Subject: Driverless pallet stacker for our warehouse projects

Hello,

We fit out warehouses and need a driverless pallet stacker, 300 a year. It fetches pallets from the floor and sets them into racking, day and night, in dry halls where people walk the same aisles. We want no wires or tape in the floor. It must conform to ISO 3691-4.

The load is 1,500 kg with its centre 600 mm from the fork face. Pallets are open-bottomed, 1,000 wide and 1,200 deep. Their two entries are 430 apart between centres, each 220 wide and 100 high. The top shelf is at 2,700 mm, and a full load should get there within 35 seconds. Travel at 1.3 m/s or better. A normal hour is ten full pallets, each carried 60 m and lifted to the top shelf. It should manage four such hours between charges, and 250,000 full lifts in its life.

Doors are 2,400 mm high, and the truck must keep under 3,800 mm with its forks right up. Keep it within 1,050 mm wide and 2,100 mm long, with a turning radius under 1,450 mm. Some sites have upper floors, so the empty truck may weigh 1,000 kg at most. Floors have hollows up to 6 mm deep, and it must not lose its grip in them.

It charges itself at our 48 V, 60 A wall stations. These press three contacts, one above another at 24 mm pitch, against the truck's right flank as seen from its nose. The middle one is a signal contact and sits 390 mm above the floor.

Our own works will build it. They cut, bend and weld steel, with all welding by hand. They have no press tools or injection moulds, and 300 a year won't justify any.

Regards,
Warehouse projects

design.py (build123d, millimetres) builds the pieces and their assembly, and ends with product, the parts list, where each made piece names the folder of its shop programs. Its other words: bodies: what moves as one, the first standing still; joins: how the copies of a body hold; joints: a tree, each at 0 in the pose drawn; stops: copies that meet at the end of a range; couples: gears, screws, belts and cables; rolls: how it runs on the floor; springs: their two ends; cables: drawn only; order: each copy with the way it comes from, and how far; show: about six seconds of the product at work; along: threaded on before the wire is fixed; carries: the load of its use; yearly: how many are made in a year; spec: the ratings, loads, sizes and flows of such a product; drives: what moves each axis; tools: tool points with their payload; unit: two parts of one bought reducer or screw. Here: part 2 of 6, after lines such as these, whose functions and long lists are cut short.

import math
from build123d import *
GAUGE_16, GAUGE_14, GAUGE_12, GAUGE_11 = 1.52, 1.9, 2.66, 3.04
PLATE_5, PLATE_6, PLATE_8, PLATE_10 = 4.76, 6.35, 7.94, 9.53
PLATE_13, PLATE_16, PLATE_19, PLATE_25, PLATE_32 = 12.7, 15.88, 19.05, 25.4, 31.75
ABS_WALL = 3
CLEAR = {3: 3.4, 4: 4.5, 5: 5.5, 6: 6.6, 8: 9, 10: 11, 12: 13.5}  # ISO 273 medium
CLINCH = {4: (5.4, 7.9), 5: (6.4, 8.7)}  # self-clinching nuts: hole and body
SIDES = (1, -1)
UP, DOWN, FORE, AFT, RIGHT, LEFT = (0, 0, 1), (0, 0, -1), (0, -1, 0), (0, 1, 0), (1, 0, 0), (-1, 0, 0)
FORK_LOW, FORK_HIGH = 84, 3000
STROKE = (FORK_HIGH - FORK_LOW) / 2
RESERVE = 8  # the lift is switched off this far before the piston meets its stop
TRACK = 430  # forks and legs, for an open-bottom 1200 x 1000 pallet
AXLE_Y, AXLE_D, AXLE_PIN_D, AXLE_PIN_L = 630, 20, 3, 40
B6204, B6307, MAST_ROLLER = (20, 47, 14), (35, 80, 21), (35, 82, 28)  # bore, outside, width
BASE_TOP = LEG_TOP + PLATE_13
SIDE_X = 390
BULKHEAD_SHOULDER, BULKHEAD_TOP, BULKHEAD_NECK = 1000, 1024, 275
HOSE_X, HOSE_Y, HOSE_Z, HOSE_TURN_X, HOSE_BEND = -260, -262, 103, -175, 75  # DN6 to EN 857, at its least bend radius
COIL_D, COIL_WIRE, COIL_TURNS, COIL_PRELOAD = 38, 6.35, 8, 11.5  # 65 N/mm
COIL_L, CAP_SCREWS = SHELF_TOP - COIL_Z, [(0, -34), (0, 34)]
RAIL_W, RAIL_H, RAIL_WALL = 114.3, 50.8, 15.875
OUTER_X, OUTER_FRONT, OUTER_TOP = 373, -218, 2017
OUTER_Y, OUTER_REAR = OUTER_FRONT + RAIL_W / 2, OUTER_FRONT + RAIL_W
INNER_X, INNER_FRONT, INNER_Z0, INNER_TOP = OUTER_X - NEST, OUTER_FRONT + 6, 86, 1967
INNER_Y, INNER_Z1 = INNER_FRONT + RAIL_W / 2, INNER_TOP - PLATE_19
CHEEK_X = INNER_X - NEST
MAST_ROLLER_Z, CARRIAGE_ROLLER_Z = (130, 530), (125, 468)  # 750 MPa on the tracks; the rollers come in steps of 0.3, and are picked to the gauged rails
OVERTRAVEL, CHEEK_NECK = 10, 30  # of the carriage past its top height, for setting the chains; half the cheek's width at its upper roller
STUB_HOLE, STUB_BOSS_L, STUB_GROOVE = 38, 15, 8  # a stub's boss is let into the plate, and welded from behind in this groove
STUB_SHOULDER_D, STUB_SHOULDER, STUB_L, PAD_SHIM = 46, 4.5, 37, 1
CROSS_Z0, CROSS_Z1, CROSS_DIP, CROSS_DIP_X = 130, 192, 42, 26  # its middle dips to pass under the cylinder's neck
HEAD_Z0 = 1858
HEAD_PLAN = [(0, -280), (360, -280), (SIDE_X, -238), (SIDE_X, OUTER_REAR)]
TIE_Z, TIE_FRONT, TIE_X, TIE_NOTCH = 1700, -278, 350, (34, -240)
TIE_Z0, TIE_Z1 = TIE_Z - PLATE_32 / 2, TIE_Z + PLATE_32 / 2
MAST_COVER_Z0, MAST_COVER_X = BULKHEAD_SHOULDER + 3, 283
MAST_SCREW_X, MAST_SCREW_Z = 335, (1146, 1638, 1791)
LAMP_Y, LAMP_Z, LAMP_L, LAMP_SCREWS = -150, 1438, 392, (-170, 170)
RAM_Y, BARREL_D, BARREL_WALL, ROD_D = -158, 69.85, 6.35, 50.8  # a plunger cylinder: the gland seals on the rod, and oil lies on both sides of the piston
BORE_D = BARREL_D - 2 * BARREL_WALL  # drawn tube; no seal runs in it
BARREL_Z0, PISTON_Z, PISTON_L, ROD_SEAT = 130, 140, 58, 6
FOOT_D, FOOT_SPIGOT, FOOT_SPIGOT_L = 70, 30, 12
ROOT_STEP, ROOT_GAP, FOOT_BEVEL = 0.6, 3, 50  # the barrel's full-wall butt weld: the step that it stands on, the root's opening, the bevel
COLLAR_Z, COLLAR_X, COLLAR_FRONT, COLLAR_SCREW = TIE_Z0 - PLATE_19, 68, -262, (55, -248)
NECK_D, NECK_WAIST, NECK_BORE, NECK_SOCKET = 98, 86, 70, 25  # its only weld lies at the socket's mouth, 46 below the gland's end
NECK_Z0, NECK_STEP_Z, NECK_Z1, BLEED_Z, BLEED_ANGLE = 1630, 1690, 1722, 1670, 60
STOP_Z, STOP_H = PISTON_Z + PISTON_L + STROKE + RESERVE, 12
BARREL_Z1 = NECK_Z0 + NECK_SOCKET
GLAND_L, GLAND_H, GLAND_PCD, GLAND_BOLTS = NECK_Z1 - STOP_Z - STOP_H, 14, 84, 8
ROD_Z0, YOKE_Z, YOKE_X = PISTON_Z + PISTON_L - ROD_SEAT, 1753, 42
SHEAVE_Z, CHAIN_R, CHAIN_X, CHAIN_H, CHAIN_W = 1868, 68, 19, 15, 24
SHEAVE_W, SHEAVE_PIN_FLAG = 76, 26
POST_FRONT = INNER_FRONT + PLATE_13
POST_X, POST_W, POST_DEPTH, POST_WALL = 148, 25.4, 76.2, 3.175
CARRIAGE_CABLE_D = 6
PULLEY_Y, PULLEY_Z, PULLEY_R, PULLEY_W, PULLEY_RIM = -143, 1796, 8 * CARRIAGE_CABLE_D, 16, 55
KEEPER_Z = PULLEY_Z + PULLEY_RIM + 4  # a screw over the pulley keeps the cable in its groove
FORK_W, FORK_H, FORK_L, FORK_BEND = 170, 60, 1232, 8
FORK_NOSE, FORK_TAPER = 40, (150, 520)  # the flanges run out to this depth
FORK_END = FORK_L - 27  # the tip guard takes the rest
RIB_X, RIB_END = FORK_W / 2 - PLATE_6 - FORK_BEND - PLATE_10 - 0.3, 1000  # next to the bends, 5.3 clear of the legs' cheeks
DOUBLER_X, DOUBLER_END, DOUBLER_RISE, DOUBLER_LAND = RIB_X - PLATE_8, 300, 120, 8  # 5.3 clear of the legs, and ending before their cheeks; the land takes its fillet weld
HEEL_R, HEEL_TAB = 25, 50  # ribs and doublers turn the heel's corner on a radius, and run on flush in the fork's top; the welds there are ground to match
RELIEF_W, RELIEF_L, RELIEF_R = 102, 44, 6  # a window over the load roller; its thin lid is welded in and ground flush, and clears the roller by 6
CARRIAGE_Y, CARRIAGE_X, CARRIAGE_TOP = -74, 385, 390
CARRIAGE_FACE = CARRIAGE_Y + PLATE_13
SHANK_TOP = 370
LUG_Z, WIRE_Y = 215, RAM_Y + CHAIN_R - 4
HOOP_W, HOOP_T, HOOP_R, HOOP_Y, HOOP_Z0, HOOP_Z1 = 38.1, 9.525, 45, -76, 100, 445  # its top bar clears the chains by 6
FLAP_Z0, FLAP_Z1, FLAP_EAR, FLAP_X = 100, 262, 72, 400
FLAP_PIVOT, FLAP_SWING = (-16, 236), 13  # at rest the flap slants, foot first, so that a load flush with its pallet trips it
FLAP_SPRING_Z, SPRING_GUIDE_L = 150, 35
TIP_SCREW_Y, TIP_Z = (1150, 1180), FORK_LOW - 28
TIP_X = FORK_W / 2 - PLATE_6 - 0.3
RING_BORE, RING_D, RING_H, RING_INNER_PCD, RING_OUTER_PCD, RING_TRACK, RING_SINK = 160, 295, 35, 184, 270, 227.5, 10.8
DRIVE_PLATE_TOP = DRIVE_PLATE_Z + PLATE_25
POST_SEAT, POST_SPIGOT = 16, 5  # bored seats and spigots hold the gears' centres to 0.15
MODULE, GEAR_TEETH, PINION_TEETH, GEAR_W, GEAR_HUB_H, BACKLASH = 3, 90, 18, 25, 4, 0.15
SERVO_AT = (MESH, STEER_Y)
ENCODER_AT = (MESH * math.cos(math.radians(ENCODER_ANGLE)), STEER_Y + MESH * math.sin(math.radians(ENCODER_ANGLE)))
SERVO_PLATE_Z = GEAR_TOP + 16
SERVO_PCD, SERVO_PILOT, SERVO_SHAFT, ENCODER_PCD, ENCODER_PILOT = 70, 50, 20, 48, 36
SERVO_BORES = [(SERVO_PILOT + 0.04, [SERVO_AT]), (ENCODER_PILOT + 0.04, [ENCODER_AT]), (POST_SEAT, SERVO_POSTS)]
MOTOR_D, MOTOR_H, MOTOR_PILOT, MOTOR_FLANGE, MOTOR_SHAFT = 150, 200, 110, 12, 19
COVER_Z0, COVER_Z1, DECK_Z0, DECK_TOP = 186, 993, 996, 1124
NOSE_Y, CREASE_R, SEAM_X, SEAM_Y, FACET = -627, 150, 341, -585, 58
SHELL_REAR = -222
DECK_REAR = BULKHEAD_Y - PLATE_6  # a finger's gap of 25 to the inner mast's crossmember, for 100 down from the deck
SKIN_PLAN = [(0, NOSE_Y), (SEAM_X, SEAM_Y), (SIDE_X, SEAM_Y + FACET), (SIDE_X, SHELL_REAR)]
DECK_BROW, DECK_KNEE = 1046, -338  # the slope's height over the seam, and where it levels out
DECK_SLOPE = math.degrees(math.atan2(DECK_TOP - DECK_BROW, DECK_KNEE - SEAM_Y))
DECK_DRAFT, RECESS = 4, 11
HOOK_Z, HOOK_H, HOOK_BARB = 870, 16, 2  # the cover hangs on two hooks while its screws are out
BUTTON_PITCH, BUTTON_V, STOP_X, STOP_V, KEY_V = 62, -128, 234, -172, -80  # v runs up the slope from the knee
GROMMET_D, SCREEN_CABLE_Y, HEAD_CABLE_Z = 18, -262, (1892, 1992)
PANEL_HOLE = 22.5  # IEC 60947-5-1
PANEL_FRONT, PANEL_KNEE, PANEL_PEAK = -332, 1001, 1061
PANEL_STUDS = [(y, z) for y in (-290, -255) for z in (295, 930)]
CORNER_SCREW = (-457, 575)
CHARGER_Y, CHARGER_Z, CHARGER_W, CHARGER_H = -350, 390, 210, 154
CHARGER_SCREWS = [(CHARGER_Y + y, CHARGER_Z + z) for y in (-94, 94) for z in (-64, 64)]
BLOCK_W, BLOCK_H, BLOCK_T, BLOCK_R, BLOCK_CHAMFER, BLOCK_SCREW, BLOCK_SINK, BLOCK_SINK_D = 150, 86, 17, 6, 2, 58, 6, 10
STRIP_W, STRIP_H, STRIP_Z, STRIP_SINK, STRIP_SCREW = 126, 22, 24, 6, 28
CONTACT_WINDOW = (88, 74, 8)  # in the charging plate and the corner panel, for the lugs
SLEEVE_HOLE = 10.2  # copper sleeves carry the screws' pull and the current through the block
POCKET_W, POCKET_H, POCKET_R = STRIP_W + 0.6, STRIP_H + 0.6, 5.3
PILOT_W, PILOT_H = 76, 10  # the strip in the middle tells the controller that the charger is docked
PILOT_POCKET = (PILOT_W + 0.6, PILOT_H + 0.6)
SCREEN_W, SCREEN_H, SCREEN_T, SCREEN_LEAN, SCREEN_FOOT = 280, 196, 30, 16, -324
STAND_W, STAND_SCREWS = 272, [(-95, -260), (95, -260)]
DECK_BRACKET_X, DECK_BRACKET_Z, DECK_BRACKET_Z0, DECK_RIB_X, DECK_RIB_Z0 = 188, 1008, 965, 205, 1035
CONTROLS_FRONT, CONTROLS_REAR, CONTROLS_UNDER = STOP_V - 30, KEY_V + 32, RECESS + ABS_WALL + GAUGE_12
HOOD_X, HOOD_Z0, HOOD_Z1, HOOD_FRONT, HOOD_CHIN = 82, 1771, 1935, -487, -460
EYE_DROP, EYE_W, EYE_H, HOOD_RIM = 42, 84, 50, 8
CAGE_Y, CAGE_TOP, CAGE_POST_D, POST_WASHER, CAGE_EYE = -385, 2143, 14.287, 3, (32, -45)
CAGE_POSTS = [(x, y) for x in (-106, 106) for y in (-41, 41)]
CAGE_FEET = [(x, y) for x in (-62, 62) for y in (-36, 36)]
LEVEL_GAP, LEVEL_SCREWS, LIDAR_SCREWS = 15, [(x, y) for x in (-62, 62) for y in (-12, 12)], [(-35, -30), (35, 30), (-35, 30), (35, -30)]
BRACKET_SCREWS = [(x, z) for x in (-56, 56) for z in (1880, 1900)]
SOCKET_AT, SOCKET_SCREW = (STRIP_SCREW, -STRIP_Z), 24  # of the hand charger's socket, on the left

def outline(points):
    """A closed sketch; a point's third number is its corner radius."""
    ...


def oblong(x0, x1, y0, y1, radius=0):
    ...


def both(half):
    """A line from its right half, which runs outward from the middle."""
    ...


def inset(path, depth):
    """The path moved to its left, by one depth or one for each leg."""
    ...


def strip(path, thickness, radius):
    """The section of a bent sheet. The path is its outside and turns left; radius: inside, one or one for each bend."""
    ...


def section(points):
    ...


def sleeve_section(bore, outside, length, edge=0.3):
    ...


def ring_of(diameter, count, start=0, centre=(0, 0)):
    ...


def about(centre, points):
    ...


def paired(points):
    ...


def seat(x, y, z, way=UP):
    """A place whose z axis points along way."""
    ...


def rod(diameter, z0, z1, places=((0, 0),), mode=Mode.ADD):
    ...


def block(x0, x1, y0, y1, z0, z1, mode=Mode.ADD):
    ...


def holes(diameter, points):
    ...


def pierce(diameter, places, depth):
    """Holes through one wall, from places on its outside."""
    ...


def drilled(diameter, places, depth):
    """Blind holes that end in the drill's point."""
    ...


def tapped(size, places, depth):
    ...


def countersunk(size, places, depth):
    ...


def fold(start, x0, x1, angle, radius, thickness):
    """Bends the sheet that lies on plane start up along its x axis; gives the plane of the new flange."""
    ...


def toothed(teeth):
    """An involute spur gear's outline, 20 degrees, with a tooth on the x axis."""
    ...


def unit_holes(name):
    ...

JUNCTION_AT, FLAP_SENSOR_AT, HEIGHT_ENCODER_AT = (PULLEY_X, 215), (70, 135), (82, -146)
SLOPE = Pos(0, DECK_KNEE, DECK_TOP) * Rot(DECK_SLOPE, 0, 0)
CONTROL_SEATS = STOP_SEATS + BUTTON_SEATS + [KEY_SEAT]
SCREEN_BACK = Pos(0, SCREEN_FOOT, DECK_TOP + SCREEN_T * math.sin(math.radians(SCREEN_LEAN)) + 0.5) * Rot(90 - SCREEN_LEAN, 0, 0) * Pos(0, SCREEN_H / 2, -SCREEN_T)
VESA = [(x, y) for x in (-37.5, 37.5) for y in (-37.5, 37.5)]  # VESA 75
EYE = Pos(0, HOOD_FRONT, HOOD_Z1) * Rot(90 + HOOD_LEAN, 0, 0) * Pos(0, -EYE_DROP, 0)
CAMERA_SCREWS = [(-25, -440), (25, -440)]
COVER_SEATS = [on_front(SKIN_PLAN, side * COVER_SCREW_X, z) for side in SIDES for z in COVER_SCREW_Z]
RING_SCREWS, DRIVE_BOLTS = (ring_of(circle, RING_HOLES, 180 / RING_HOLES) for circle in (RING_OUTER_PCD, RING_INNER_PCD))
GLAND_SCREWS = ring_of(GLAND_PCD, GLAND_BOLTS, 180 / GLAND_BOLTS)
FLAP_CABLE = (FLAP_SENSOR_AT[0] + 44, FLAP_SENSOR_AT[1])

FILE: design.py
def make_mast_top():
    """It is welded to the rails' front flanges, and leaves their tracks open to the top."""
    tip, bay, neck = INNER_X - RAIL_H, CHEEK_X - PLATE_19 - 6, INNER_Y - CHEEK_NECK - 4
    half = [(INNER_X - 22, INNER_FRONT - 24, 5), (INNER_X - 22, INNER_FRONT), (tip, INNER_FRONT), (tip, INNER_FRONT + RAIL_WALL), (CHEEK_X, neck), (bay, neck, 4), (bay, INNER_FRONT + RAIL_W, 5)]
    with BuildPart() as top:
        extrude(outline(both(half)), PLATE_19)
        holes(30, [(0, RAM_Y)])  # for the key of the rod's screw
    return top.part


def make_yoke_cheek():
    with BuildPart() as cheek:
        extrude(outline([(RAM_Y - 42, YOKE_Z), (RAM_Y + 42, YOKE_Z), (RAM_Y + 50, SHEAVE_Z), (RAM_Y + 50, INNER_Z1), (RAM_Y - 50, INNER_Z1), (RAM_Y - 50, SHEAVE_Z)]), PLATE_16)
        holes(B6307[0] + 0.3, [(RAM_Y, SHEAVE_Z)])
        holes(6, [(RAM_Y, SHEAVE_Z + SHEAVE_PIN_FLAG)])
    return cheek.part


def make_yoke_foot():
    with BuildPart() as foot:
        extrude(oblong(-YOKE_X, YOKE_X, -38, 38), PLATE_19)
        holes(17, [(0, 0)])  # the rod finds its own place before it is screwed tight
    return foot.part


def make_cable_post():
    with BuildPart() as post:
        with BuildSketch():
            RectangleRounded(POST_W, POST_DEPTH, 1.5 * POST_WALL)
            RectangleRounded(POST_W - 2 * POST_WALL, POST_DEPTH - 2 * POST_WALL, 0.5 * POST_WALL, mode=Mode.SUBTRACT)
        extrude(amount=INNER_Z1 - CROSS_Z0)
        pierce(12.2, [seat(POST_W / 2, PULLEY_Y - POST_FRONT - POST_DEPTH / 2, PULLEY_Z - CROSS_Z0, RIGHT)], POST_W)
        pierce(6, [seat(POST_W / 2, PULLEY_Y - POST_FRONT - POST_DEPTH / 2, KEEPER_Z - CROSS_Z0, RIGHT)], POST_W)
    return post.part


CLIP_Z = STUB_SHOULDER + MAST_ROLLER[2]
STUB_SECTION = [(0, -STUB_BOSS_L), (STUB_HOLE / 2 - 0.1, -STUB_BOSS_L, STUB_GROOVE), (STUB_HOLE / 2 - 0.1, 0), (STUB_SHOULDER_D / 2, 0), (STUB_SHOULDER_D / 2, STUB_SHOULDER, 0.5), (17.495, STUB_SHOULDER), (17.495, CLIP_Z),
                (16.5, CLIP_Z), (16.5, CLIP_Z + 1.6), (17.495, CLIP_Z + 1.6), (17.495, STUB_L, 0.5), (0, STUB_L)]
PAD_STEM, PAD_HOLE, PAD_H = 9.5, 10, 1.8
PAD_SECTION = [(0, -9), (PAD_STEM / 2 + 0.04, -9, 0.6), (PAD_STEM / 2 + 0.04, 0), (13, 0), (13, PAD_H, 0.5), (0, PAD_H)]
PULLEY_CLIP_Z = 3 + PULLEY_W + 0.3
PULLEY_PIN_SECTION = [(0, -POST_W), (6, -POST_W, 0.6), (6, 0), (9, 0), (9, 2.8, 0.3), (5.98, 2.8), (5.98, PULLEY_CLIP_Z), (5.75, PULLEY_CLIP_Z),
                      (5.75, PULLEY_CLIP_Z + 1.1), (5.98, PULLEY_CLIP_Z + 1.1), (5.98, PULLEY_CLIP_Z + 3.5, 0.5), (0, PULLEY_CLIP_Z + 3.5)]
PULLEY_SECTION = [(6.1, 0, 0.4), (PULLEY_RIM, 0, 0.5), (PULLEY_RIM, 3), (PULLEY_R - CARRIAGE_CABLE_D / 2, 3), (PULLEY_R - CARRIAGE_CABLE_D / 2, PULLEY_W - 3), (PULLEY_RIM, PULLEY_W - 3),
                  (PULLEY_RIM, PULLEY_W, 0.5), (6.1, PULLEY_W, 0.4)]


def make_roller_stub():
    with BuildPart() as stub:
        revolve(section(STUB_SECTION))
        drilled(PAD_STEM, [(0, 0, STUB_L)], PAD_HOLE)
    return stub.part


def make_thrust_pad():
    with BuildPart() as pad:
        revolve(section(PAD_SECTION))
    return pad.part


def make_pulley_pin():
    with BuildPart() as pin:
        revolve(section(PULLEY_PIN_SECTION))
    return pin.part


def make_cable_pulley():
    with BuildPart() as pulley:
        revolve(section(PULLEY_SECTION))
    return pulley.part


def sheave_section():
    rim, tread, half, seat_z = CHAIN_R + 3, CHAIN_R - CHAIN_H / 2, SHEAVE_W / 2, SHEAVE_W / 2 - B6307[2]
    grooves = [p for z in (-CHAIN_X, CHAIN_X) for p in ((rim, z - CHAIN_W / 2), (tread, z - CHAIN_W / 2), (tread, z + CHAIN_W / 2), (rim, z + CHAIN_W / 2))]
    bore = B6307[1] / 2 - 0.006  # M7
    return [(bore, -half, 1), (rim, -half, 1), *grooves, (rim, half, 1), (bore, half, 1), (bore, seat_z), (bore - 4, seat_z), (bore - 4, -seat_z), (bore, -seat_z)]


SHEAVE_SECTION = sheave_section()
SHEAVE_PIN_L = 2 * (YOKE_X + PLATE_16)
SHEAVE_PIN_SECTION = [(0, -SHEAVE_PIN_L), (17.49, -SHEAVE_PIN_L, 1), (17.49, 0), (34, 0), (34, 6, 0.5), (0, 6)]
SHEAVE_SLEEVE_SECTION = sleeve_section(35.3, 46, SHEAVE_W - 2 * B6307[2])
SHEAVE_RING_SECTION = sleeve_section(35.3, 46, YOKE_X - SHEAVE_W / 2 - 0.3, 0)


def make_sheave():
    with BuildPart() as sheave:
        revolve(section(SHEAVE_SECTION))
    return sheave.part


def make_sheave_pin():
    with BuildPart() as pin:
        revolve(section(SHEAVE_PIN_SECTION))
        holes(CLEAR[6], [(0, SHEAVE_PIN_FLAG)])
    return pin.part


def make_sheave_sleeve():
    with BuildPart() as sleeve:
        revolve(section(SHEAVE_SLEEVE_SECTION))
    return sleeve.part


def make_sheave_ring():
    with BuildPart() as ring:
        revolve(section(SHEAVE_RING_SECTION))
    return ring.part


# ================================================================ single-acting lift cylinder
FOOT_H, FOOT_TOP, PORT_Z = BARREL_Z0 - BASE_TOP, PISTON_Z - BASE_TOP, HOSE_Z - BASE_TOP
ROOT_R, BACKING_R = BORE_D / 2 + ROOT_STEP, BORE_D / 2 - 0.15
BEVEL_Z = FOOT_H - ROOT_GAP - (FOOT_D / 2 - ROOT_R) * math.tan(math.radians(FOOT_BEVEL))
FOOT_SECTION = [(0, -FOOT_SPIGOT_L), (FOOT_SPIGOT / 2, -FOOT_SPIGOT_L, 1), (FOOT_SPIGOT / 2, 0), (FOOT_D / 2, 0, 1), (FOOT_D / 2, BEVEL_Z), (ROOT_R, FOOT_H - ROOT_GAP), (ROOT_R, FOOT_H),
                (BACKING_R, FOOT_H), (BACKING_R, FOOT_TOP, 1), (0, FOOT_TOP)]
PISTON_R, GUIDE_R, GUIDE_Z, GUIDE_H, PISTON_SINK, OIL_WAY = BORE_D / 2 - 0.45, 26.95, 5, 15, 32, 7
PISTON_SECTION = [(11, 0, 0.5), (PISTON_R, 0, 1), (PISTON_R, GUIDE_Z), (GUIDE_R, GUIDE_Z), (GUIDE_R, GUIDE_Z + GUIDE_H), (PISTON_R, GUIDE_Z + GUIDE_H), (PISTON_R, PISTON_L, 0.4),
                  (ROD_D / 2 + 0.05, PISTON_L, 0.4), (ROD_D / 2 + 0.05, PISTON_L - ROD_SEAT), (6.25, PISTON_L - ROD_SEAT), (6.25, PISTON_SINK), (11, PISTON_SINK)]
ROD_LEAD, ROD_LEAD_L = 0.5, 3  # the ground lead-in that opens the seal and the wiper
NECK_H, NECK_STEP, NECK_FLOOR = NECK_Z1 - NECK_Z0, NECK_STEP_Z - NECK_Z0, STOP_Z - 0.2 - NECK_Z0
NECK_SECTION = [(BARREL_D / 2 + 0.2, 0, 0.5), (NECK_WAIST / 2, 0, 0.5), (NECK_WAIST / 2, NECK_STEP), (NECK_D / 2, NECK_STEP, 1), (NECK_D / 2, NECK_H, 1), (NECK_BORE / 2 + 1.1, NECK_H), (NECK_BORE / 2, NECK_H - 3),
                (NECK_BORE / 2, NECK_FLOOR), (BORE_D / 2 + 0.2, NECK_FLOOR, 1), (BORE_D / 2 + 0.2, NECK_SOCKET), (BARREL_D / 2 + 0.2, NECK_SOCKET)]
BLEED = Rot(0, 0, BLEED_ANGLE) * seat(NECK_WAIST / 2, 0, BLEED_Z - NECK_Z0, RIGHT)
STOP_SECTION = sleeve_section(ROD_D + 0.8, NECK_BORE - 0.4, STOP_H)
BUSH_SINK = 1  # the stop ring bears on the gland's end, and never on the bush
BUSH_D, BUSH_L, SEAL_D, SEAL_ROOM, SEAL_H, WIPER_H = 63.5, 22, 60.3, 8, 5.7, 7  # the rod seal is squeezed 14% and fills 83% of its room
O_RING_BORE, O_RING_CORD, O_RING_Z, O_RING_W = 64, 3.5, -9, 4.8  # squeezed 20%
BUSH_TOP = BUSH_SINK + BUSH_L - GLAND_L
SEAL_TOP, GLAND_R, O_RING_R = BUSH_TOP + SEAL_ROOM, NECK_BORE / 2 - 0.03, NECK_BORE / 2 - 0.8 * O_RING_CORD
GLAND_SECTION = [(BUSH_D / 2 - 0.01, -GLAND_L, 0.3), (GLAND_R, -GLAND_L, 0.4), (GLAND_R, O_RING_Z - O_RING_W / 2), (O_RING_R, O_RING_Z - O_RING_W / 2), (O_RING_R, O_RING_Z + O_RING_W / 2),
                 (GLAND_R, O_RING_Z + O_RING_W / 2), (GLAND_R, 0), (NECK_D / 2, 0, 0.5), (NECK_D / 2, GLAND_H, 1), (SEAL_D / 2, GLAND_H, 0.5), (SEAL_D / 2, GLAND_H - WIPER_H),
                 (ROD_D / 2 + 0.15, GLAND_H - WIPER_H), (ROD_D / 2 + 0.15, SEAL_TOP), (SEAL_D / 2, SEAL_TOP), (SEAL_D / 2, BUSH_TOP, 0.5), (BUSH_D / 2 - 0.01, BUSH_TOP)]


def make_cylinder_foot():
    port = seat(-FOOT_D / 2, 0, PORT_Z, LEFT)
    with BuildPart() as foot:
        revolve(section(FOOT_SECTION))
        drilled(11, [(0, 0, FOOT_TOP)], FOOT_TOP - PORT_Z + 5)
        tapped(16, [port], 14)  # port M16 x 1.5, for a taper stud to DIN 3852 form C
        rod(9, -FOOT_D / 2, 0, [port], Mode.SUBTRACT)
        tapped(8, [seat(0, 0, -FOOT_SPIGOT_L, DOWN)], 14)
    return foot.part


def make_barrel():
    with BuildPart() as barrel:
        rod(BARREL_D, 0, BARREL_Z1 - BARREL_Z0)
        holes(BORE_D, [(0, 0)])
    return barrel.part


def make_cylinder_neck():
    with BuildPart() as neck:
        revolve(section(NECK_SECTION))
        tapped(6, [seat(x, y, NECK_H) for x, y in GLAND_SCREWS], 14)
        pierce(6, [BLEED], (NECK_WAIST - NECK_BORE) / 2)  # air is let out here
    return neck.part


def make_stop_ring():
    with BuildPart() as ring:
        revolve(section(STOP_SECTION))
    return ring.part


def make_cylinder_collar():
    """Bears up on the cross tie with the chains' pull, and only steadies the neck; its open rear passes over the barrel."""
    gap, rear = BARREL_D / 2 + 1, RAM_Y + 34
    with BuildPart() as collar:
        extrude(outline(both([(COLLAR_X, COLLAR_FRONT, 5), (COLLAR_X, rear, 12), (gap, rear, 2), (gap, RAM_Y)])), PLATE_19)
        holes(NECK_WAIST + 0.6, [(0, RAM_Y)])
        holes(CLEAR[12], paired([(CHAIN_X, RAM_Y - CHAIN_R)]))
        holes(13, paired([COLLAR_SCREW]))  # wide holes let it follow the cylinder
    return collar.part


def make_piston():
    with BuildPart() as piston:
        revolve(section(PISTON_SECTION))
        pierce(OIL_WAY, [seat(PISTON_R, 0, GUIDE_Z + GUIDE_H + OIL_WAY, RIGHT)], PISTON_R - 10)  # oil passes the guide strip
    return piston.part


def make_piston_rod():
    length = YOKE_Z - ROD_Z0
    with BuildPart() as ram:
        revolve(section([(0, 0), (ROD_D / 2, 0), (ROD_D / 2, length - ROD_LEAD_L), (ROD_D / 2 - ROD_LEAD, length), (0, length)]))
        tapped(12, [seat(0, 0, length), seat(0, 0, 0, DOWN)], 25)
    return ram.part


def make_gland():
    with BuildPart() as gland:
        revolve(section(GLAND_SECTION))
        holes(CLEAR[6], GLAND_SCREWS)
    return gland.part


# ================================================================ carriage and forks
def make_carriage_plate():
    with BuildPart() as plate:
        with BuildSketch():
            add(oblong(-CARRIAGE_X, CARRIAGE_X, FORK_LOW, CARRIAGE_TOP))
            add(oblong(-105, 70, 275, 355, 20), mode=Mode.SUBTRACT)  # hand hole to the chain anchors
        extrude(amount=PLATE_13)
        holes(4, about(JUNCTION_AT, unit_holes("Junction box")) + about(FLAP_SENSOR_AT, unit_holes("Flap sensor")))
        holes(8, [(0, FLAP_SPRING_Z)])
        holes(GROMMET_D, [FLAP_CABLE])
    return plate.part


def make_carriage_cheek():
    front, shoulder, top = INNER_Y - 40, INNER_Z1 - STROKE - RESERVE - OVERTRAVEL, CARRIAGE_ROLLER_Z[1] + CHEEK_NECK  # its shoulder and its foot are the carriage's stops
    with BuildPart() as cheek:
        extrude(outline([(front, BASE_TOP, 8), (CARRIAGE_Y - 6, BASE_TOP), (CARRIAGE_Y, FORK_LOW + 6), (CARRIAGE_Y, CARRIAGE_TOP - 8), (HOOP_Y - 17, CARRIAGE_TOP + 25), (INNER_Y + 36, top, 8),
                         (INNER_Y - CHEEK_NECK, top, 5), (INNER_Y - CHEEK_NECK, shoulder), (front, shoulder)]), PLATE_19)
        holes(STUB_HOLE, [(INNER_Y, z) for z in CARRIAGE_ROLLER_Z])
    return cheek.part


def make_chain_lug():
    y = RAM_Y + CHAIN_R
    with BuildPart() as lug:
        extrude(outline([(-45, CARRIAGE_Y), (-45, y - 14, 8), (96, y - 14, 8), (96, CARRIAGE_Y)]), PLATE_19)
        holes(CLEAR[12], paired([(CHAIN_X, y)]))
        holes(5, [(HEIGHT_ENCODER_AT[0], WIRE_Y)])  # the height encoder's wire screws in here
    return lug.part


FORK_UNDERSIDE = [(FORK_TAPER[0], -FORK_H), (FORK_TAPER[1], -FORK_NOSE)]
HEEL_CORNER = [(HEEL_TAB, -PLATE_6), (HEEL_TAB, 0), (0, 0, HEEL_R)]


def make_fork():
    """Bent from the cold-forming quality of its steel, S355MC."""
    half, tongue = FORK_W / 2, 66
    with BuildPart() as fork:
        extrude(Plane.XZ.offset(-FORK_END) * strip([(half, -FORK_H), (half, 0), (-half, 0), (-half, -FORK_H)], PLATE_6, FORK_BEND), FORK_END - CARRIAGE_Y)
        extrude(Plane.YZ * outline(FORK_UNDERSIDE + [(FORK_L, -FORK_NOSE), (FORK_L, -FORK_H)]), FORK_W, both=True, mode=Mode.SUBTRACT)
        extrude(Plane.XY.offset(-PLATE_6) * outline([(-tongue, FORK_END), (tongue, FORK_END), (tongue, FORK_L - 7, 4), (-tongue, FORK_L - 7, 4)]), PLATE_6)
        extrude(oblong(-RELIEF_W / 2, RELIEF_W / 2, AXLE_Y - RELIEF_L / 2, AXLE_Y + RELIEF_L / 2, RELIEF_R), -PLATE_6, mode=Mode.SUBTRACT)
        for side in SIDES:  # the ribs and their doublers rise through these slots
            block(side * (DOUBLER_X - 0.2), side * (RIB_X + PLATE_10 + 0.2), CARRIAGE_Y, HEEL_TAB + 0.2, -PLATE_6, 0, Mode.SUBTRACT)
        countersunk(4, [seat(side * half, y, TIP_Z - FORK_LOW, (side, 0, 0)) for side in SIDES for y in TIP_SCREW_Y], PLATE_6)
    return fork.part


def make_fork_lid():
    with BuildPart() as lid:
        extrude(oblong(-RELIEF_W / 2 + 0.1, RELIEF_W / 2 - 0.1, -RELIEF_L / 2 + 0.1, RELIEF_L / 2 - 0.1, RELIEF_R), GAUGE_12)
    return lid.part


def make_fork_rib():
    """One piece round the heel: it runs under the fork's top and on up the carriage plate"""
    top = SHANK_TOP - FORK_LOW
    with BuildPart() as rib:
        extrude(outline([(CARRIAGE_Y, 0), (CARRIAGE_Y, -FORK_H, 10), *FORK_UNDERSIDE, (RIB_END - 100, -FORK_NOSE), (RIB_END, -25), (RIB_END, -PLATE_6), *HEEL_CORNER,
                         (0, top, 5), (CARRIAGE_FACE, top), (CARRIAGE_FACE, 0)]), PLATE_10)
    return rib.part


def make_heel_doubler():
    """Welded all round to a rib's inner face; the fillet on its lower edge leads it past the leg"""
    low = DOUBLER_LAND - FORK_H
    with BuildPart() as doubler:
        extrude(outline([(CARRIAGE_Y, 0), (CARRIAGE_Y, low, 5), (DOUBLER_END / 3, low), (DOUBLER_END, -PLATE_6 - 12, 5), (DOUBLER_END, -PLATE_6), *HEEL_CORNER,
                         (0, DOUBLER_RISE), (CARRIAGE_FACE, DOUBLER_RISE), (CARRIAGE_FACE, 0)]), PLATE_8)
    return doubler.part


def make_fork_shank():
    """Closes the ribs' uprights to a box, and is the fork's face"""
    step = FORK_LOW + DOUBLER_RISE + 0.5  # it stands between the doublers up to here
    with BuildPart() as shank:
        extrude(outline(both([(DOUBLER_X, FORK_LOW), (DOUBLER_X, step), (RIB_X, step), (RIB_X, SHANK_TOP - 5)])), PLATE_6)
    return shank.part


def make_tip_guard():
    low, rear = FORK_LOW - FORK_NOSE + 2 - TIP_Z, TIP_SCREW_Y[0] - 14 - FORK_L
    with BuildPart() as guard:
        extrude(Plane.XY.offset(low) * strip([(TIP_X, rear), (TIP_X, 0), (-TIP_X, 0), (-TIP_X, rear)], PLATE_5, 5), FORK_NOSE - 2)
        block(-100, 100, rear - 1, FORK_END + 2 - FORK_L, FORK_LOW - TIP_Z - PLATE_6 - FORK_BEND - 1, 60, Mode.SUBTRACT)
        extrude(Plane.XZ * oblong(-14, 14, -6, 6, 5.9), PLATE_5, mode=Mode.SUBTRACT)  # the sensor looks through it
        countersunk(4, [seat(side * 26, 0, 0, AFT) for side in SIDES], PLATE_5)
        pierce(4, [seat(side * TIP_X, y - FORK_L, 0, (side, 0, 0)) for side in SIDES for y in TIP_SCREW_Y], PLATE_5)
    return guard.part


def make_backrest():
    x = CARRIAGE_X + HOOP_T
    with BuildPart() as hoop:
        extrude(strip([(x, HOOP_Z0), (x, HOOP_Z1), (-x, HOOP_Z1), (-x, HOOP_Z0)], HOOP_T, HOOP_R - HOOP_T / 2), HOOP_W)
    return hoop.part


FLAP_REST = Pos(0, *FLAP_PIVOT) * Rot(FLAP_SWING, 0, 0) * Pos(0, -FLAP_PIVOT[0], -FLAP_PIVOT[1])
FLAP_STUD_Z = FLAP_SPRING_Z - 6


def on_flap(z):
    """Where the flap's inside at that height lies when the flap is at rest, as y and z."""
    return tuple((FLAP_REST * Pos(0, 0, z)).position)[1:]


def make_heel_plate():
    top, low = on_flap(FLAP_Z1), on_flap(FLAP_PIVOT[1] + 12)  # the flap's upper corners rest between these
    with BuildPart() as plate:
        extrude(outline([(HOOP_Y + HOOP_W, 150), (-14, 150, 5), (low[0], FLAP_PIVOT[1] - 20), low, top, (HOOP_Y + HOOP_W, top[1])]), PLATE_10)
        holes(6, [FLAP_PIVOT])
    return plate.part


def make_pallet_flap():
    face, rear = GAUGE_12, GAUGE_12 - FLAP_EAR
    with BuildPart() as flap:
        extrude(Plane.XY.offset(FLAP_Z0) * strip([(FLAP_X, rear), (FLAP_X, face), (-FLAP_X, face), (-FLAP_X, rear)], GAUGE_12, 2.5), FLAP_Z1 - FLAP_Z0)
        extrude(Plane.XZ * oblong(40 - FLAP_X, FLAP_X - 40, FLAP_PIVOT[1] - 8, FLAP_Z1 + 20, 10), -face, mode=Mode.SUBTRACT)  # only its corners rise past the pivot
        for side in SIDES:  # its foot is cut back over the forks' heel radii
            extrude(Plane.XZ * oblong((side * TRACK - FORK_W) / 2, (side * TRACK + FORK_W) / 2, FORK_LOW, FORK_LOW + HEEL_R, 5), -face, mode=Mode.SUBTRACT)
        extrude(Plane(FLAP_REST.inverse() * seat(0, 0, 0, RIGHT)) * oblong(-200, HOOP_Y + HOOP_W, 0, 400), 2 * FLAP_X, both=True, mode=Mode.SUBTRACT)  # at rest, the ears' edges lie along the backrest
        pierce(8.2, [seat(side * FLAP_X, *FLAP_PIVOT, (side, 0, 0)) for side in SIDES], GAUGE_12)
        pierce(6, [seat(0, face, FLAP_STUD_Z, AFT)], GAUGE_12)
    return flap.part


SPRING_D, SPRING_WIRE, SPRING_FREE = 18, 1.6, 115
SPRING_L = on_flap(FLAP_STUD_Z)[0] - SPRING_D / 2 * math.tan(math.radians(FLAP_SWING)) - CARRIAGE_FACE


def make_flap_spring():
    with BuildPart() as spring:
        rod(SPRING_D, 0, SPRING_L)
        holes(SPRING_D - 2 * SPRING_WIRE, [(0, 0)])
    return spring.part


def make_castor_spring():
    with BuildPart() as spring:
        rod(COIL_D, 0, COIL_L)
        holes(COIL_D - 2 * COIL_WIRE, [(0, 0)])
    return spring.part


# ================================================================ steering
GEAR_R, PINION_R, GEAR_H = MODULE * (GEAR_TEETH + 2) / 2, MODULE * (PINION_TEETH + 2) / 2, GEAR_HUB_H + GEAR_W
PINION_W, ENCODER_PINION_W = GEAR_W + 2, 12
GEAR_HUB_R = 104  # it bears on the inner ring only
GEAR_SECTION = [(MOTOR_PILOT / 2, -8, 1), (RING_BORE / 2 - 0.02, -8, 1), (RING_BORE / 2 - 0.02, 0), (GEAR_HUB_R, 0), (GEAR_HUB_R, GEAR_HUB_H), (GEAR_R, GEAR_HUB_H), (GEAR_R, GEAR_H), (MOTOR_PILOT / 2, GEAR_H, 1)]
PINION_SECTION = [(SERVO_SHAFT / 2, 0, 0.5), (PINION_R, 0), (PINION_R, PINION_W), (SERVO_SHAFT / 2, PINION_W, 0.5)]
ENCODER_SHAFT, ENCODER_HUB_L, ENCODER_KEY_W = 10, 24, 3
ENCODER_KEY_TOP = ENCODER_SHAFT / 2 + 1.4  # DIN 6885
ENCODER_PINION_SECTION = [(ENCODER_SHAFT / 2, 0, 0.4), (PINION_R, 0), (PINION_R, ENCODER_PINION_W), (13, ENCODER_PINION_W), (13, ENCODER_HUB_L, 0.5), (ENCODER_SHAFT / 2, ENCODER_HUB_L, 0.4)]
POST_L, SPIGOT_R = SERVO_PLATE_Z - DRIVE_PLATE_TOP, POST_SEAT / 2 - 0.02
SERVO_POST_SECTION = [(5, -POST_SPIGOT, 0.4), (SPIGOT_R, -POST_SPIGOT, 0.6), (SPIGOT_R, 0), (12, 0, 0.5), (12, POST_L, 0.5), (SPIGOT_R, POST_L), (SPIGOT_R, POST_L + POST_SPIGOT, 0.6), (5, POST_L + POST_SPIGOT, 0.4)]
KEY_W, KEY_TOP = 6, SERVO_SHAFT / 2 + 2.8  # DIN 6885


def make_steering_gear():
    with BuildPart() as gear:
        extrude(Plane.XY.offset(GEAR_HUB_H) * toothed(GEAR_TEETH), GEAR_W)
        holes(2 * GEAR_HUB_R, [(0, 0)])
        revolve(section([(min(r, GEAR_HUB_R), *rest) for r, *rest in GEAR_SECTION if (r, *rest) != (GEAR_R, GEAR_HUB_H)]))
        holes(CLEAR[10], DRIVE_BOLTS)
    return gear.part


def make_steering_pinion():
    with BuildPart() as pinion:
        extrude(toothed(PINION_TEETH), PINION_W)
        revolve(section([(0, 0), (SERVO_SHAFT / 2 + 0.5, 0), (SERVO_SHAFT / 2, 0.5), (SERVO_SHAFT / 2, PINION_W - 0.5), (SERVO_SHAFT / 2 + 0.5, PINION_W), (0, PINION_W)]), mode=Mode.SUBTRACT)
        block(0, KEY_TOP, -KEY_W / 2, KEY_W / 2, 0, PINION_W, Mode.SUBTRACT)
    return pinion.part


def make_encoder_pinion():
    with BuildPart() as pinion:
        revolve(section(ENCODER_PINION_SECTION))
        extrude(Plane.XY.offset(-1) * toothed(PINION_TEETH), 30, mode=Mode.INTERSECT)
        block(0, ENCODER_KEY_TOP, -ENCODER_KEY_W / 2, ENCODER_KEY_W / 2, 0, ENCODER_HUB_L, Mode.SUBTRACT)
    return pinion.part


def make_servo_post():
    with BuildPart() as post:
        revolve(section(SERVO_POST_SECTION))
    return post.part

def servo_plate_blank(stock):
    with BuildPart() as plate:
        extrude(outline([(148, -326, 8), (192, -326, 8), (260, -434, 8), (198, -575, 8), (72, -578, 8), (66, -518, 8), (112, -470, 20), (116, -385, 20)]), PLATE_10)
        for diameter, centres in SERVO_BORES:
            holes(diameter - stock, centres)
        holes(CLEAR[6], ring_of(SERVO_PCD, 4, 45, SERVO_AT))
        holes(CLEAR[4], ring_of(ENCODER_PCD, 3, 0, ENCODER_AT))
    return plate.part


def make_servo_plate():
    return servo_plate_blank(0)


# ================================================================ covers
def make_front_cover():
    (_, nose), (x, y) = SKIN_PLAN[:2]
    edge = (x - 1.5, y - 1.5 * (y - nose) / x)
    with BuildPart() as cover:
        extrude(Plane.XY.offset(COVER_Z0) * strip(both([(0, nose), edge]), GAUGE_16, CREASE_R), COVER_Z1 - COVER_Z0)
        pierce(CLEAR[6], COVER_SEATS, GAUGE_16)
    return cover.part


def make_cover_hook():
    """x runs in from the cover's back."""
    notch = GAUGE_11 + 1.5
    with BuildPart() as hook:
        extrude(outline([(0, 0), (notch, 0), (notch, -HOOK_BARB), (notch + 5, -HOOK_BARB), (18, 4, 2), (18, 10, 2), (10, HOOK_H), (0, HOOK_H)]), GAUGE_11)
    return hook.part


def corner_body(wall=0.0, past=10):
    """The right corner panel as a solid, wall under its skin; it runs on past the panel's trimmed edges."""
    depth = SIDE_X - SEAM_X
    edge = [(SHELL_REAR + past, DECK_TOP), (DECK_KNEE, DECK_TOP), (SEAM_Y, DECK_BROW), (SEAM_Y, COVER_Z0 - past)]
    levels = (SEAM_X - past, SIDE_X - wall)
    with BuildPart() as body:
        rims = [inset(edge, FACET * (x - SEAM_X) / depth + wall * math.hypot(FACET, depth) / depth) for x in levels]
        loft([Plane.YZ.offset(x) * outline(rim + [(SHELL_REAR + past, COVER_Z0 - past)]) for x, rim in zip(levels, rims)], ruled=True)
        inner = lambda e: e.center().Y < SHELL_REAR and e.center().Z > COVER_Z0
        fillet([e for e in body.edges() if inner(e) and levels[0] + 1 < e.center().X < levels[1] - 1], 28 - wall)
        fillet([e for e in body.edges().group_by(Axis.X)[-1] if inner(e)], 9 - wall)
    return body.part


def contact_window():
    width, height, radius = CONTACT_WINDOW
    return oblong(-width / 2, width / 2, -height / 2, height / 2, radius)


def make_corner_panel_right():
    with BuildPart() as panel:
        add(corner_body())
        add(corner_body(ABS_WALL, 12), mode=Mode.SUBTRACT)
        block(SEAM_X, 400, -700, SHELL_REAR, COVER_Z0, 1200, Mode.INTERSECT)
        pierce(CLEAR[6], [seat(SIDE_X, y, z, RIGHT) for y, z in PANEL_STUDS + CHARGER_SCREWS + [CORNER_SCREW]], ABS_WALL)
        extrude(Plane.YZ * Pos(CHARGER_Y, CHARGER_Z) * contact_window(), 400, mode=Mode.SUBTRACT)
    return panel.part


def make_corner_panel_left():
    with BuildPart() as panel:
        add(mirror(make_corner_panel_right(), Plane.YZ, mode=Mode.PRIVATE))
    return panel.part


def recess(x0, x1, v0, v1, radius, wall):
    """A dished pocket in the deck's slope; x and v give its floor."""
    grow = lambda z: (z + RECESS) * math.tan(math.radians(32)) + wall / math.cos(math.radians(32))
    with BuildPart() as pocket:
        loft([Plane.XY.offset(z) * oblong(x0 - grow(z), x1 + grow(z), v0 - grow(z), v1 + grow(z), radius + grow(z)) for z in (-RECESS - wall, 4)], ruled=True)
        fillet(pocket.edges().group_by(Axis.Z)[0], 2 + wall)
    return SLOPE * pocket.part


def deck_body(wall=0.0, past=10):
    """The console deck as a solid, wall under its skin; it runs on past the deck's trimmed edges."""
    x, rear, low = SEAM_X + past, SHELL_REAR + past, DECK_Z0 - past
    rake = (SEAM_Y - NOSE_Y) / SEAM_X
    with BuildPart() as body:
        plans = []
        for z in (low, DECK_TOP + 1):
            nose = NOSE_Y + (z - DECK_Z0) * math.tan(math.radians(DECK_DRAFT)) + wall * math.hypot(1, rake)
            plans.append(Plane.XY.offset(z) * outline(both([(0, nose, CREASE_R - wall), (x, nose + x * rake), (x, rear)])))
        loft(plans, ruled=True)
        brow = (-700, DECK_TOP - (700 + DECK_KNEE) * math.tan(math.radians(DECK_SLOPE)))
        back, knee, front = inset([(0, DECK_TOP), (DECK_KNEE, DECK_TOP), brow], wall)
        extrude(Plane.YZ * outline([back, (*knee, 60 - wall), front, (front[0], 900), (0, 900)]), 400, both=True, mode=Mode.INTERSECT)
        fillet([e for e in body.edges() if e.bounding_box().min.Z > DECK_Z0 and e.bounding_box().max.Y < SEAM_Y + 15], 38 - wall)
        slope = lambda: max((f for f in body.faces().filter_by(GeomType.PLANE) if f.normal_at().dot(Plane(SLOPE).z_dir) > 0.9999), key=lambda f: f.area)
        add(recess(-158, 158, BUTTON_V - 34, BUTTON_V + 52, 12, wall), mode=Mode.SUBTRACT)
        for side in SIDES:
            add(recess(side * STOP_X - 30, side * STOP_X + 30, CONTROLS_FRONT, CONTROLS_REAR, 24, wall), mode=Mode.SUBTRACT)
        fillet([e for rim in slope().inner_wires() for e in rim.edges()], 7 - wall)
    return body.part


def make_deck():
    with BuildPart() as deck:
        add(deck_body())
        add(deck_body(ABS_WALL, 12), mode=Mode.SUBTRACT)
        block(1 - SEAM_X, SEAM_X - 1, -700, DECK_REAR, DECK_Z0, 1200, Mode.INTERSECT)
        pierce(PANEL_HOLE, CONTROL_SEATS, ABS_WALL)
        pierce(CLEAR[6], [(x, y, DECK_TOP) for x, y in STAND_SCREWS], ABS_WALL)
        pierce(GROMMET_D, [(0, SCREEN_CABLE_Y, DECK_TOP)], ABS_WALL)  # screen cable
    return deck.part


def make_deck_bracket():
    top = DECK_TOP - ABS_WALL
    with BuildPart() as bracket:
        extrude(Plane.YZ * strip([(DECK_REAR, DECK_BRACKET_Z0), (DECK_REAR, top), (DECK_KNEE + 14, top)], PLATE_5, 5), BULKHEAD_NECK - 5, both=True)
        pierce(CLINCH[5][0], [seat(side * DECK_BRACKET_X, DECK_REAR, DECK_BRACKET_Z, AFT) for side in SIDES], PLATE_5)
        pierce(CLEAR[6], [(x, y, top) for x, y in STAND_SCREWS], PLATE_5)
        pierce(GROMMET_D, [(0, SCREEN_CABLE_Y, top)], PLATE_5)
    return bracket.part


def make_deck_spacer():
    with BuildPart() as spacer:
        extrude(oblong(15 - BULKHEAD_NECK, BULKHEAD_NECK - 15, DECK_BRACKET_Z0 + 6, BULKHEAD_TOP, 3), PLATE_6)
        holes(9, paired([(DECK_BRACKET_X, DECK_BRACKET_Z)]))
    return spacer.part


def make_deck_rib():
    """Carries the control plate out from the deck bracket"""
    rear, top = DECK_REAR - PLATE_5, DECK_TOP - ABS_WALL - PLATE_5
    upper, lower = (tuple((SLOPE * Pos(0, v, -CONTROLS_UNDER)).position)[1:] for v in (CONTROLS_REAR, CONTROLS_FRONT))
    with BuildPart() as rib:
        extrude(outline([(rear, DECK_RIB_Z0), (rear, top - 8), (rear - 8, top), (DECK_KNEE + 14, top), upper, lower, (lower[0], DECK_RIB_Z0, 5)]), PLATE_5)
    return rib.part


def make_control_plate():
    """Lies under the deck's dishes and takes a blow on a stop button"""
    with BuildPart() as plate:
        extrude(oblong(-STOP_X - 30, STOP_X + 30, CONTROLS_FRONT, CONTROLS_REAR, 10), GAUGE_12)
        holes(PANEL_HOLE + 0.5, [tuple((SLOPE.inverse() * p).position)[:2] for p in CONTROL_SEATS])
    return plate.part


def make_screen_stand():
    t, radius, half = GAUGE_11, 3, STAND_W / 2
    face = Plane(SCREEN_BACK * Rot(0, 180, 0))  # the sheet lies behind the screen
    lean = math.radians(SCREEN_LEAN)
    # the foot's bend starts where the foot then lies flat on the deck
    low = (DECK_TOP + (radius + t) * (1 + math.sin(lean)) - face.origin.Z) / math.cos(lean)
    flat, top = half - radius - t, SCREEN_H / 2 - 8
    with BuildPart() as stand:
        extrude(face * outline(both([(flat - 12, low), (flat - 12, low + 8), (flat, low + 8), (flat, top)])), t)
        pierce(CLEAR[4], [face.location * Pos(x, y, t) for x, y in VESA], t)
        pierce(24, [face.location * Pos(0, -58, t)], t)
        foot = fold(Plane(face.location * Pos(0, low) * Rot(0, 0, 180)), 12 - flat, flat - 12, 90 + SCREEN_LEAN, radius, t)
        extrude(foot * outline(both([(flat - 12, 0), (flat - 12, 54, 5), (16, 54), (16, 18, 5)])), t)
        pierce(CLINCH[5][0], [(x, y, DECK_TOP + t) for x, y in STAND_SCREWS], t)
        for side in SIDES:
            ends = sorted((-side * top, -side * (low + 8)))
            cheek = fold(Plane(face.location * Pos(side * flat, 0) * Rot(0, 0, -90 * side)), *ends, 90, radius, t)
            rim = [(low + 8, 0), (low + 10, 14), (low + 23, 58, 4), (top, 11), (top, 0)]
            extrude(cheek * outline([(-side * p[0], *p[1:]) for p in rim]), t)
    return stand.part


def make_side_panel_right():
    x, radius = SIDE_X + GAUGE_14, 2
    with BuildPart() as panel:  # the rear edge turns in to the rail, which backs it
        extrude(Plane.XY.offset(COVER_Z0) * strip([(x, PANEL_FRONT), (x, OUTER_REAR), (OUTER_X + 1.5, OUTER_REAR)], GAUGE_14, radius), PANEL_PEAK - COVER_Z0)
        extrude(Plane.YZ * outline([(OUTER_REAR, PANEL_PEAK), (PANEL_FRONT, PANEL_KNEE, 42), (PANEL_FRONT, COVER_Z0), (OUTER_REAR, COVER_Z0)]), 400, mode=Mode.INTERSECT)
        block(0, 400, OUTER_REAR - radius - GAUGE_14, 0, BULKHEAD_SHOULDER, PANEL_PEAK, Mode.SUBTRACT)
        room = oblong(-CHARGER_W / 2 - 1, CHARGER_W / 2 + 1, -CHARGER_H / 2 - 1, CHARGER_H / 2 + 1, 3)
        extrude(Plane.YZ * Pos(CHARGER_Y, CHARGER_Z) * room, 400, mode=Mode.SUBTRACT)
        pierce(5, [seat(x, y, z, RIGHT) for y, z in PANEL_STUDS], GAUGE_14)
    return panel.part


def make_side_panel_left():
    with BuildPart() as panel:
        add(mirror(make_side_panel_right(), Plane.YZ, mode=Mode.PRIVATE))
    return panel.part


def make_mast_cover_right():
    front = OUTER_FRONT - GAUGE_14
    with BuildPart() as cover:
        path = [(MAST_COVER_X, front), (SIDE_X, front), (SIDE_X, OUTER_REAR)]
        extrude(Plane.XY.offset(MAST_COVER_Z0) * strip(path, GAUGE_14, 3), HEAD_Z0 - 2 - MAST_COVER_Z0)
        pierce(CLEAR[5], [seat(MAST_SCREW_X, front, z, FORE) for z in MAST_SCREW_Z], GAUGE_14)
        block(0, TIE_X + 12, front - 1, OUTER_FRONT + 1, TIE_Z0 - 8, TIE_Z1 + 8, Mode.SUBTRACT)  # clears the cross tie and its welds
        pierce(CLINCH[4][0], [seat(SIDE_X, LAMP_Y, LAMP_Z + z, RIGHT) for z in LAMP_SCREWS], GAUGE_14)
        pierce(14, [seat(SIDE_X, LAMP_Y, LAMP_Z, RIGHT)], GAUGE_14)
    return cover.part


def make_mast_cover_left():
    with BuildPart() as cover:
        add(mirror(make_mast_cover_right(), Plane.YZ, mode=Mode.PRIVATE))
    return cover.part


# ================================================================ charging contacts
STRIP_SCREWS = [(x, y) for x in (-STRIP_SCREW, STRIP_SCREW) for y in (-STRIP_Z, STRIP_Z)]
BARE_SCREWS, LUG_SCREWS = STRIP_SCREWS[:2], STRIP_SCREWS[2:]


def flank_plate():
    with BuildPart() as plate:
        extrude(oblong(-CHARGER_W / 2, CHARGER_W / 2, -CHARGER_H / 2, CHARGER_H / 2, 3), PLATE_5)
        holes(CLEAR[5], about((-CHARGER_Y, -CHARGER_Z), CHARGER_SCREWS))
    return plate.part


def make_blank_plate():
    """Closes the charging block's other place, on the left, and carries the hand charger's socket"""
    with BuildPart() as plate:
        add(flank_plate())
        holes(24.5, [SOCKET_AT])
        holes(4, about(SOCKET_AT, paired([(SOCKET_SCREW, 0)])))
    return plate.part


def make_charging_plate():
    with BuildPart() as plate:
        add(flank_plate())
        extrude(contact_window(), PLATE_5, mode=Mode.SUBTRACT)
        holes(4, paired([(BLOCK_SCREW, 0)]))
    return plate.part


def make_charging_block():
    with BuildPart() as insulator:
        extrude(oblong(-BLOCK_W / 2, BLOCK_W / 2, -BLOCK_H / 2, BLOCK_H / 2, BLOCK_R), BLOCK_T)
        chamfer(insulator.edges().group_by(Axis.Z)[-1], BLOCK_CHAMFER)
        for z in (-STRIP_Z, STRIP_Z):
            extrude(Plane.XY.offset(BLOCK_T) * oblong(-POCKET_W / 2, POCKET_W / 2, z - POCKET_H / 2, z + POCKET_H / 2, POCKET_R), -STRIP_SINK, mode=Mode.SUBTRACT)
        with BuildSketch(Plane.XY.offset(BLOCK_T)):
            SlotOverall(*PILOT_POCKET)
        extrude(amount=-STRIP_SINK, mode=Mode.SUBTRACT)
        holes(SLEEVE_HOLE, STRIP_SCREWS)
        holes(CLEAR[4], [(0, 0)])
        with Locations(*[(side * BLOCK_SCREW, 0, BLOCK_T) for side in SIDES]):
            CounterBoreHole(CLEAR[4] / 2, BLOCK_SINK_D / 2, BLOCK_SINK)
    return insulator.part


def make_contact_strip():
    with BuildPart() as contact:
        extrude(oblong(-STRIP_W / 2, STRIP_W / 2, -STRIP_H / 2, STRIP_H / 2, 5), PLATE_8)
        holes(6, paired([(STRIP_SCREW, 0)]))
    return contact.part


def make_pilot_strip():
    with BuildPart() as contact:
        extrude(oblong(-PILOT_W / 2, PILOT_W / 2, -PILOT_H / 2, PILOT_H / 2, 4.8), PLATE_8)
        holes(4, [(0, 0)])
    return contact.part


# ================================================================ sensor head
def hood_path():
    return [(HEAD_PLAN[0][1], HOOD_Z1), (HOOD_FRONT, HOOD_Z1), (HOOD_CHIN, HOOD_Z0), (HOOD_CHIN + 135, HOOD_Z0)]


def make_hood():
    with BuildPart() as hood:
        extrude(Plane.YZ * strip(hood_path(), GAUGE_14, 6), HOOD_X - GAUGE_14, both=True)
        extrude(Plane(EYE) * oblong(-EYE_W / 2, EYE_W / 2, -EYE_H / 2, EYE_H / 2, EYE_H / 2 - 1), -GAUGE_14, mode=Mode.SUBTRACT)
        pierce(CLEAR[6], [(x, CAGE_Y + y, HOOD_Z1) for x, y in CAGE_FEET], GAUGE_14)
    return hood.part


def make_hood_cheek():
    top, brow, chin, _ = hood_path()
    with BuildPart() as cheek:
        extrude(outline([top, (*brow, 6 + GAUGE_14), (*chin, 6 + GAUGE_14), (top[0], HOOD_Z0, 3)]), GAUGE_14)
    return cheek.part


def make_hood_rim():
    top, low = EYE_DROP - 4, EYE_DROP + 3 - math.hypot(HOOD_CHIN - HOOD_FRONT, HOOD_Z1 - HOOD_Z0)
    with BuildPart() as rim:
        extrude(oblong(-HOOD_X, HOOD_X, low, top, 12), PLATE_5)
        extrude(oblong(HOOD_RIM - HOOD_X, HOOD_X - HOOD_RIM, low + HOOD_RIM, top - HOOD_RIM, 12 - HOOD_RIM), PLATE_5, mode=Mode.SUBTRACT)
    return rim.part


def make_sensor_bracket():
    y, top = HEAD_PLAN[0][1], HOOD_Z1 - GAUGE_14
    with BuildPart() as bracket:
        extrude(Plane.YZ * strip([(y, HEAD_Z0 + 6), (y, top), (-455, top)], PLATE_6, 8), 74, both=True)
        pierce(CLEAR[6], [seat(x, y, z, AFT) for x, z in BRACKET_SCREWS], PLATE_6)
        pierce(GROMMET_D, [seat(0, y, HEAD_CABLE_Z[0], AFT)], PLATE_6)
        pierce(6, [(x, CAGE_Y + v, top) for x, v in CAGE_FEET], PLATE_6)
        countersunk(4, [(x, v, top) for x, v in CAMERA_SCREWS], PLATE_6)
    return bracket.part


def make_cage_riser():
    with BuildPart() as riser:
        extrude(oblong(-14, 14, -50, 50, 4), PLATE_19)
        holes(CLEAR[6], [(0, y) for _, y in CAGE_FEET[:2] + LEVEL_SCREWS[:2]])
    return riser.part


CAGE_FLOOR = HOOD_Z1 + PLATE_19
CAGE_POST_L = CAGE_TOP - PLATE_5 - POST_WASHER - CAGE_FLOOR - PLATE_6


def make_cage_floor():
    with BuildPart() as plate:
        extrude(oblong(-118, 118, -53, 53, 8), PLATE_6)
        holes(CLEAR[6], CAGE_POSTS + CAGE_FEET)
        holes(5, LEVEL_SCREWS)
        holes(4, [CAGE_EYE])
    return plate.part


def make_cage_roof():
    with BuildPart() as plate:
        extrude(oblong(-120, 120, -55, 55, 8), PLATE_5)
        countersunk(5, [(x, y, PLATE_5) for x, y in CAGE_POSTS], PLATE_5)
    return plate.part


def make_cage_post():
    with BuildPart() as post:
        rod(CAGE_POST_D, 0, CAGE_POST_L)
        tapped(5, [seat(0, 0, CAGE_POST_L)], 14)
        tapped(6, [seat(0, 0, 0, DOWN)], 14)
    return post.part


def make_levelling_plate():
    with BuildPart() as plate:
        extrude(outline(both([(52, -48, 6), (72, -22, 6), (72, 22, 6), (52, 48, 6)])), PLATE_10)
        holes(CLEAR[5], LEVEL_SCREWS)
        holes(CLEAR[4], LIDAR_SCREWS)
    return plate.part
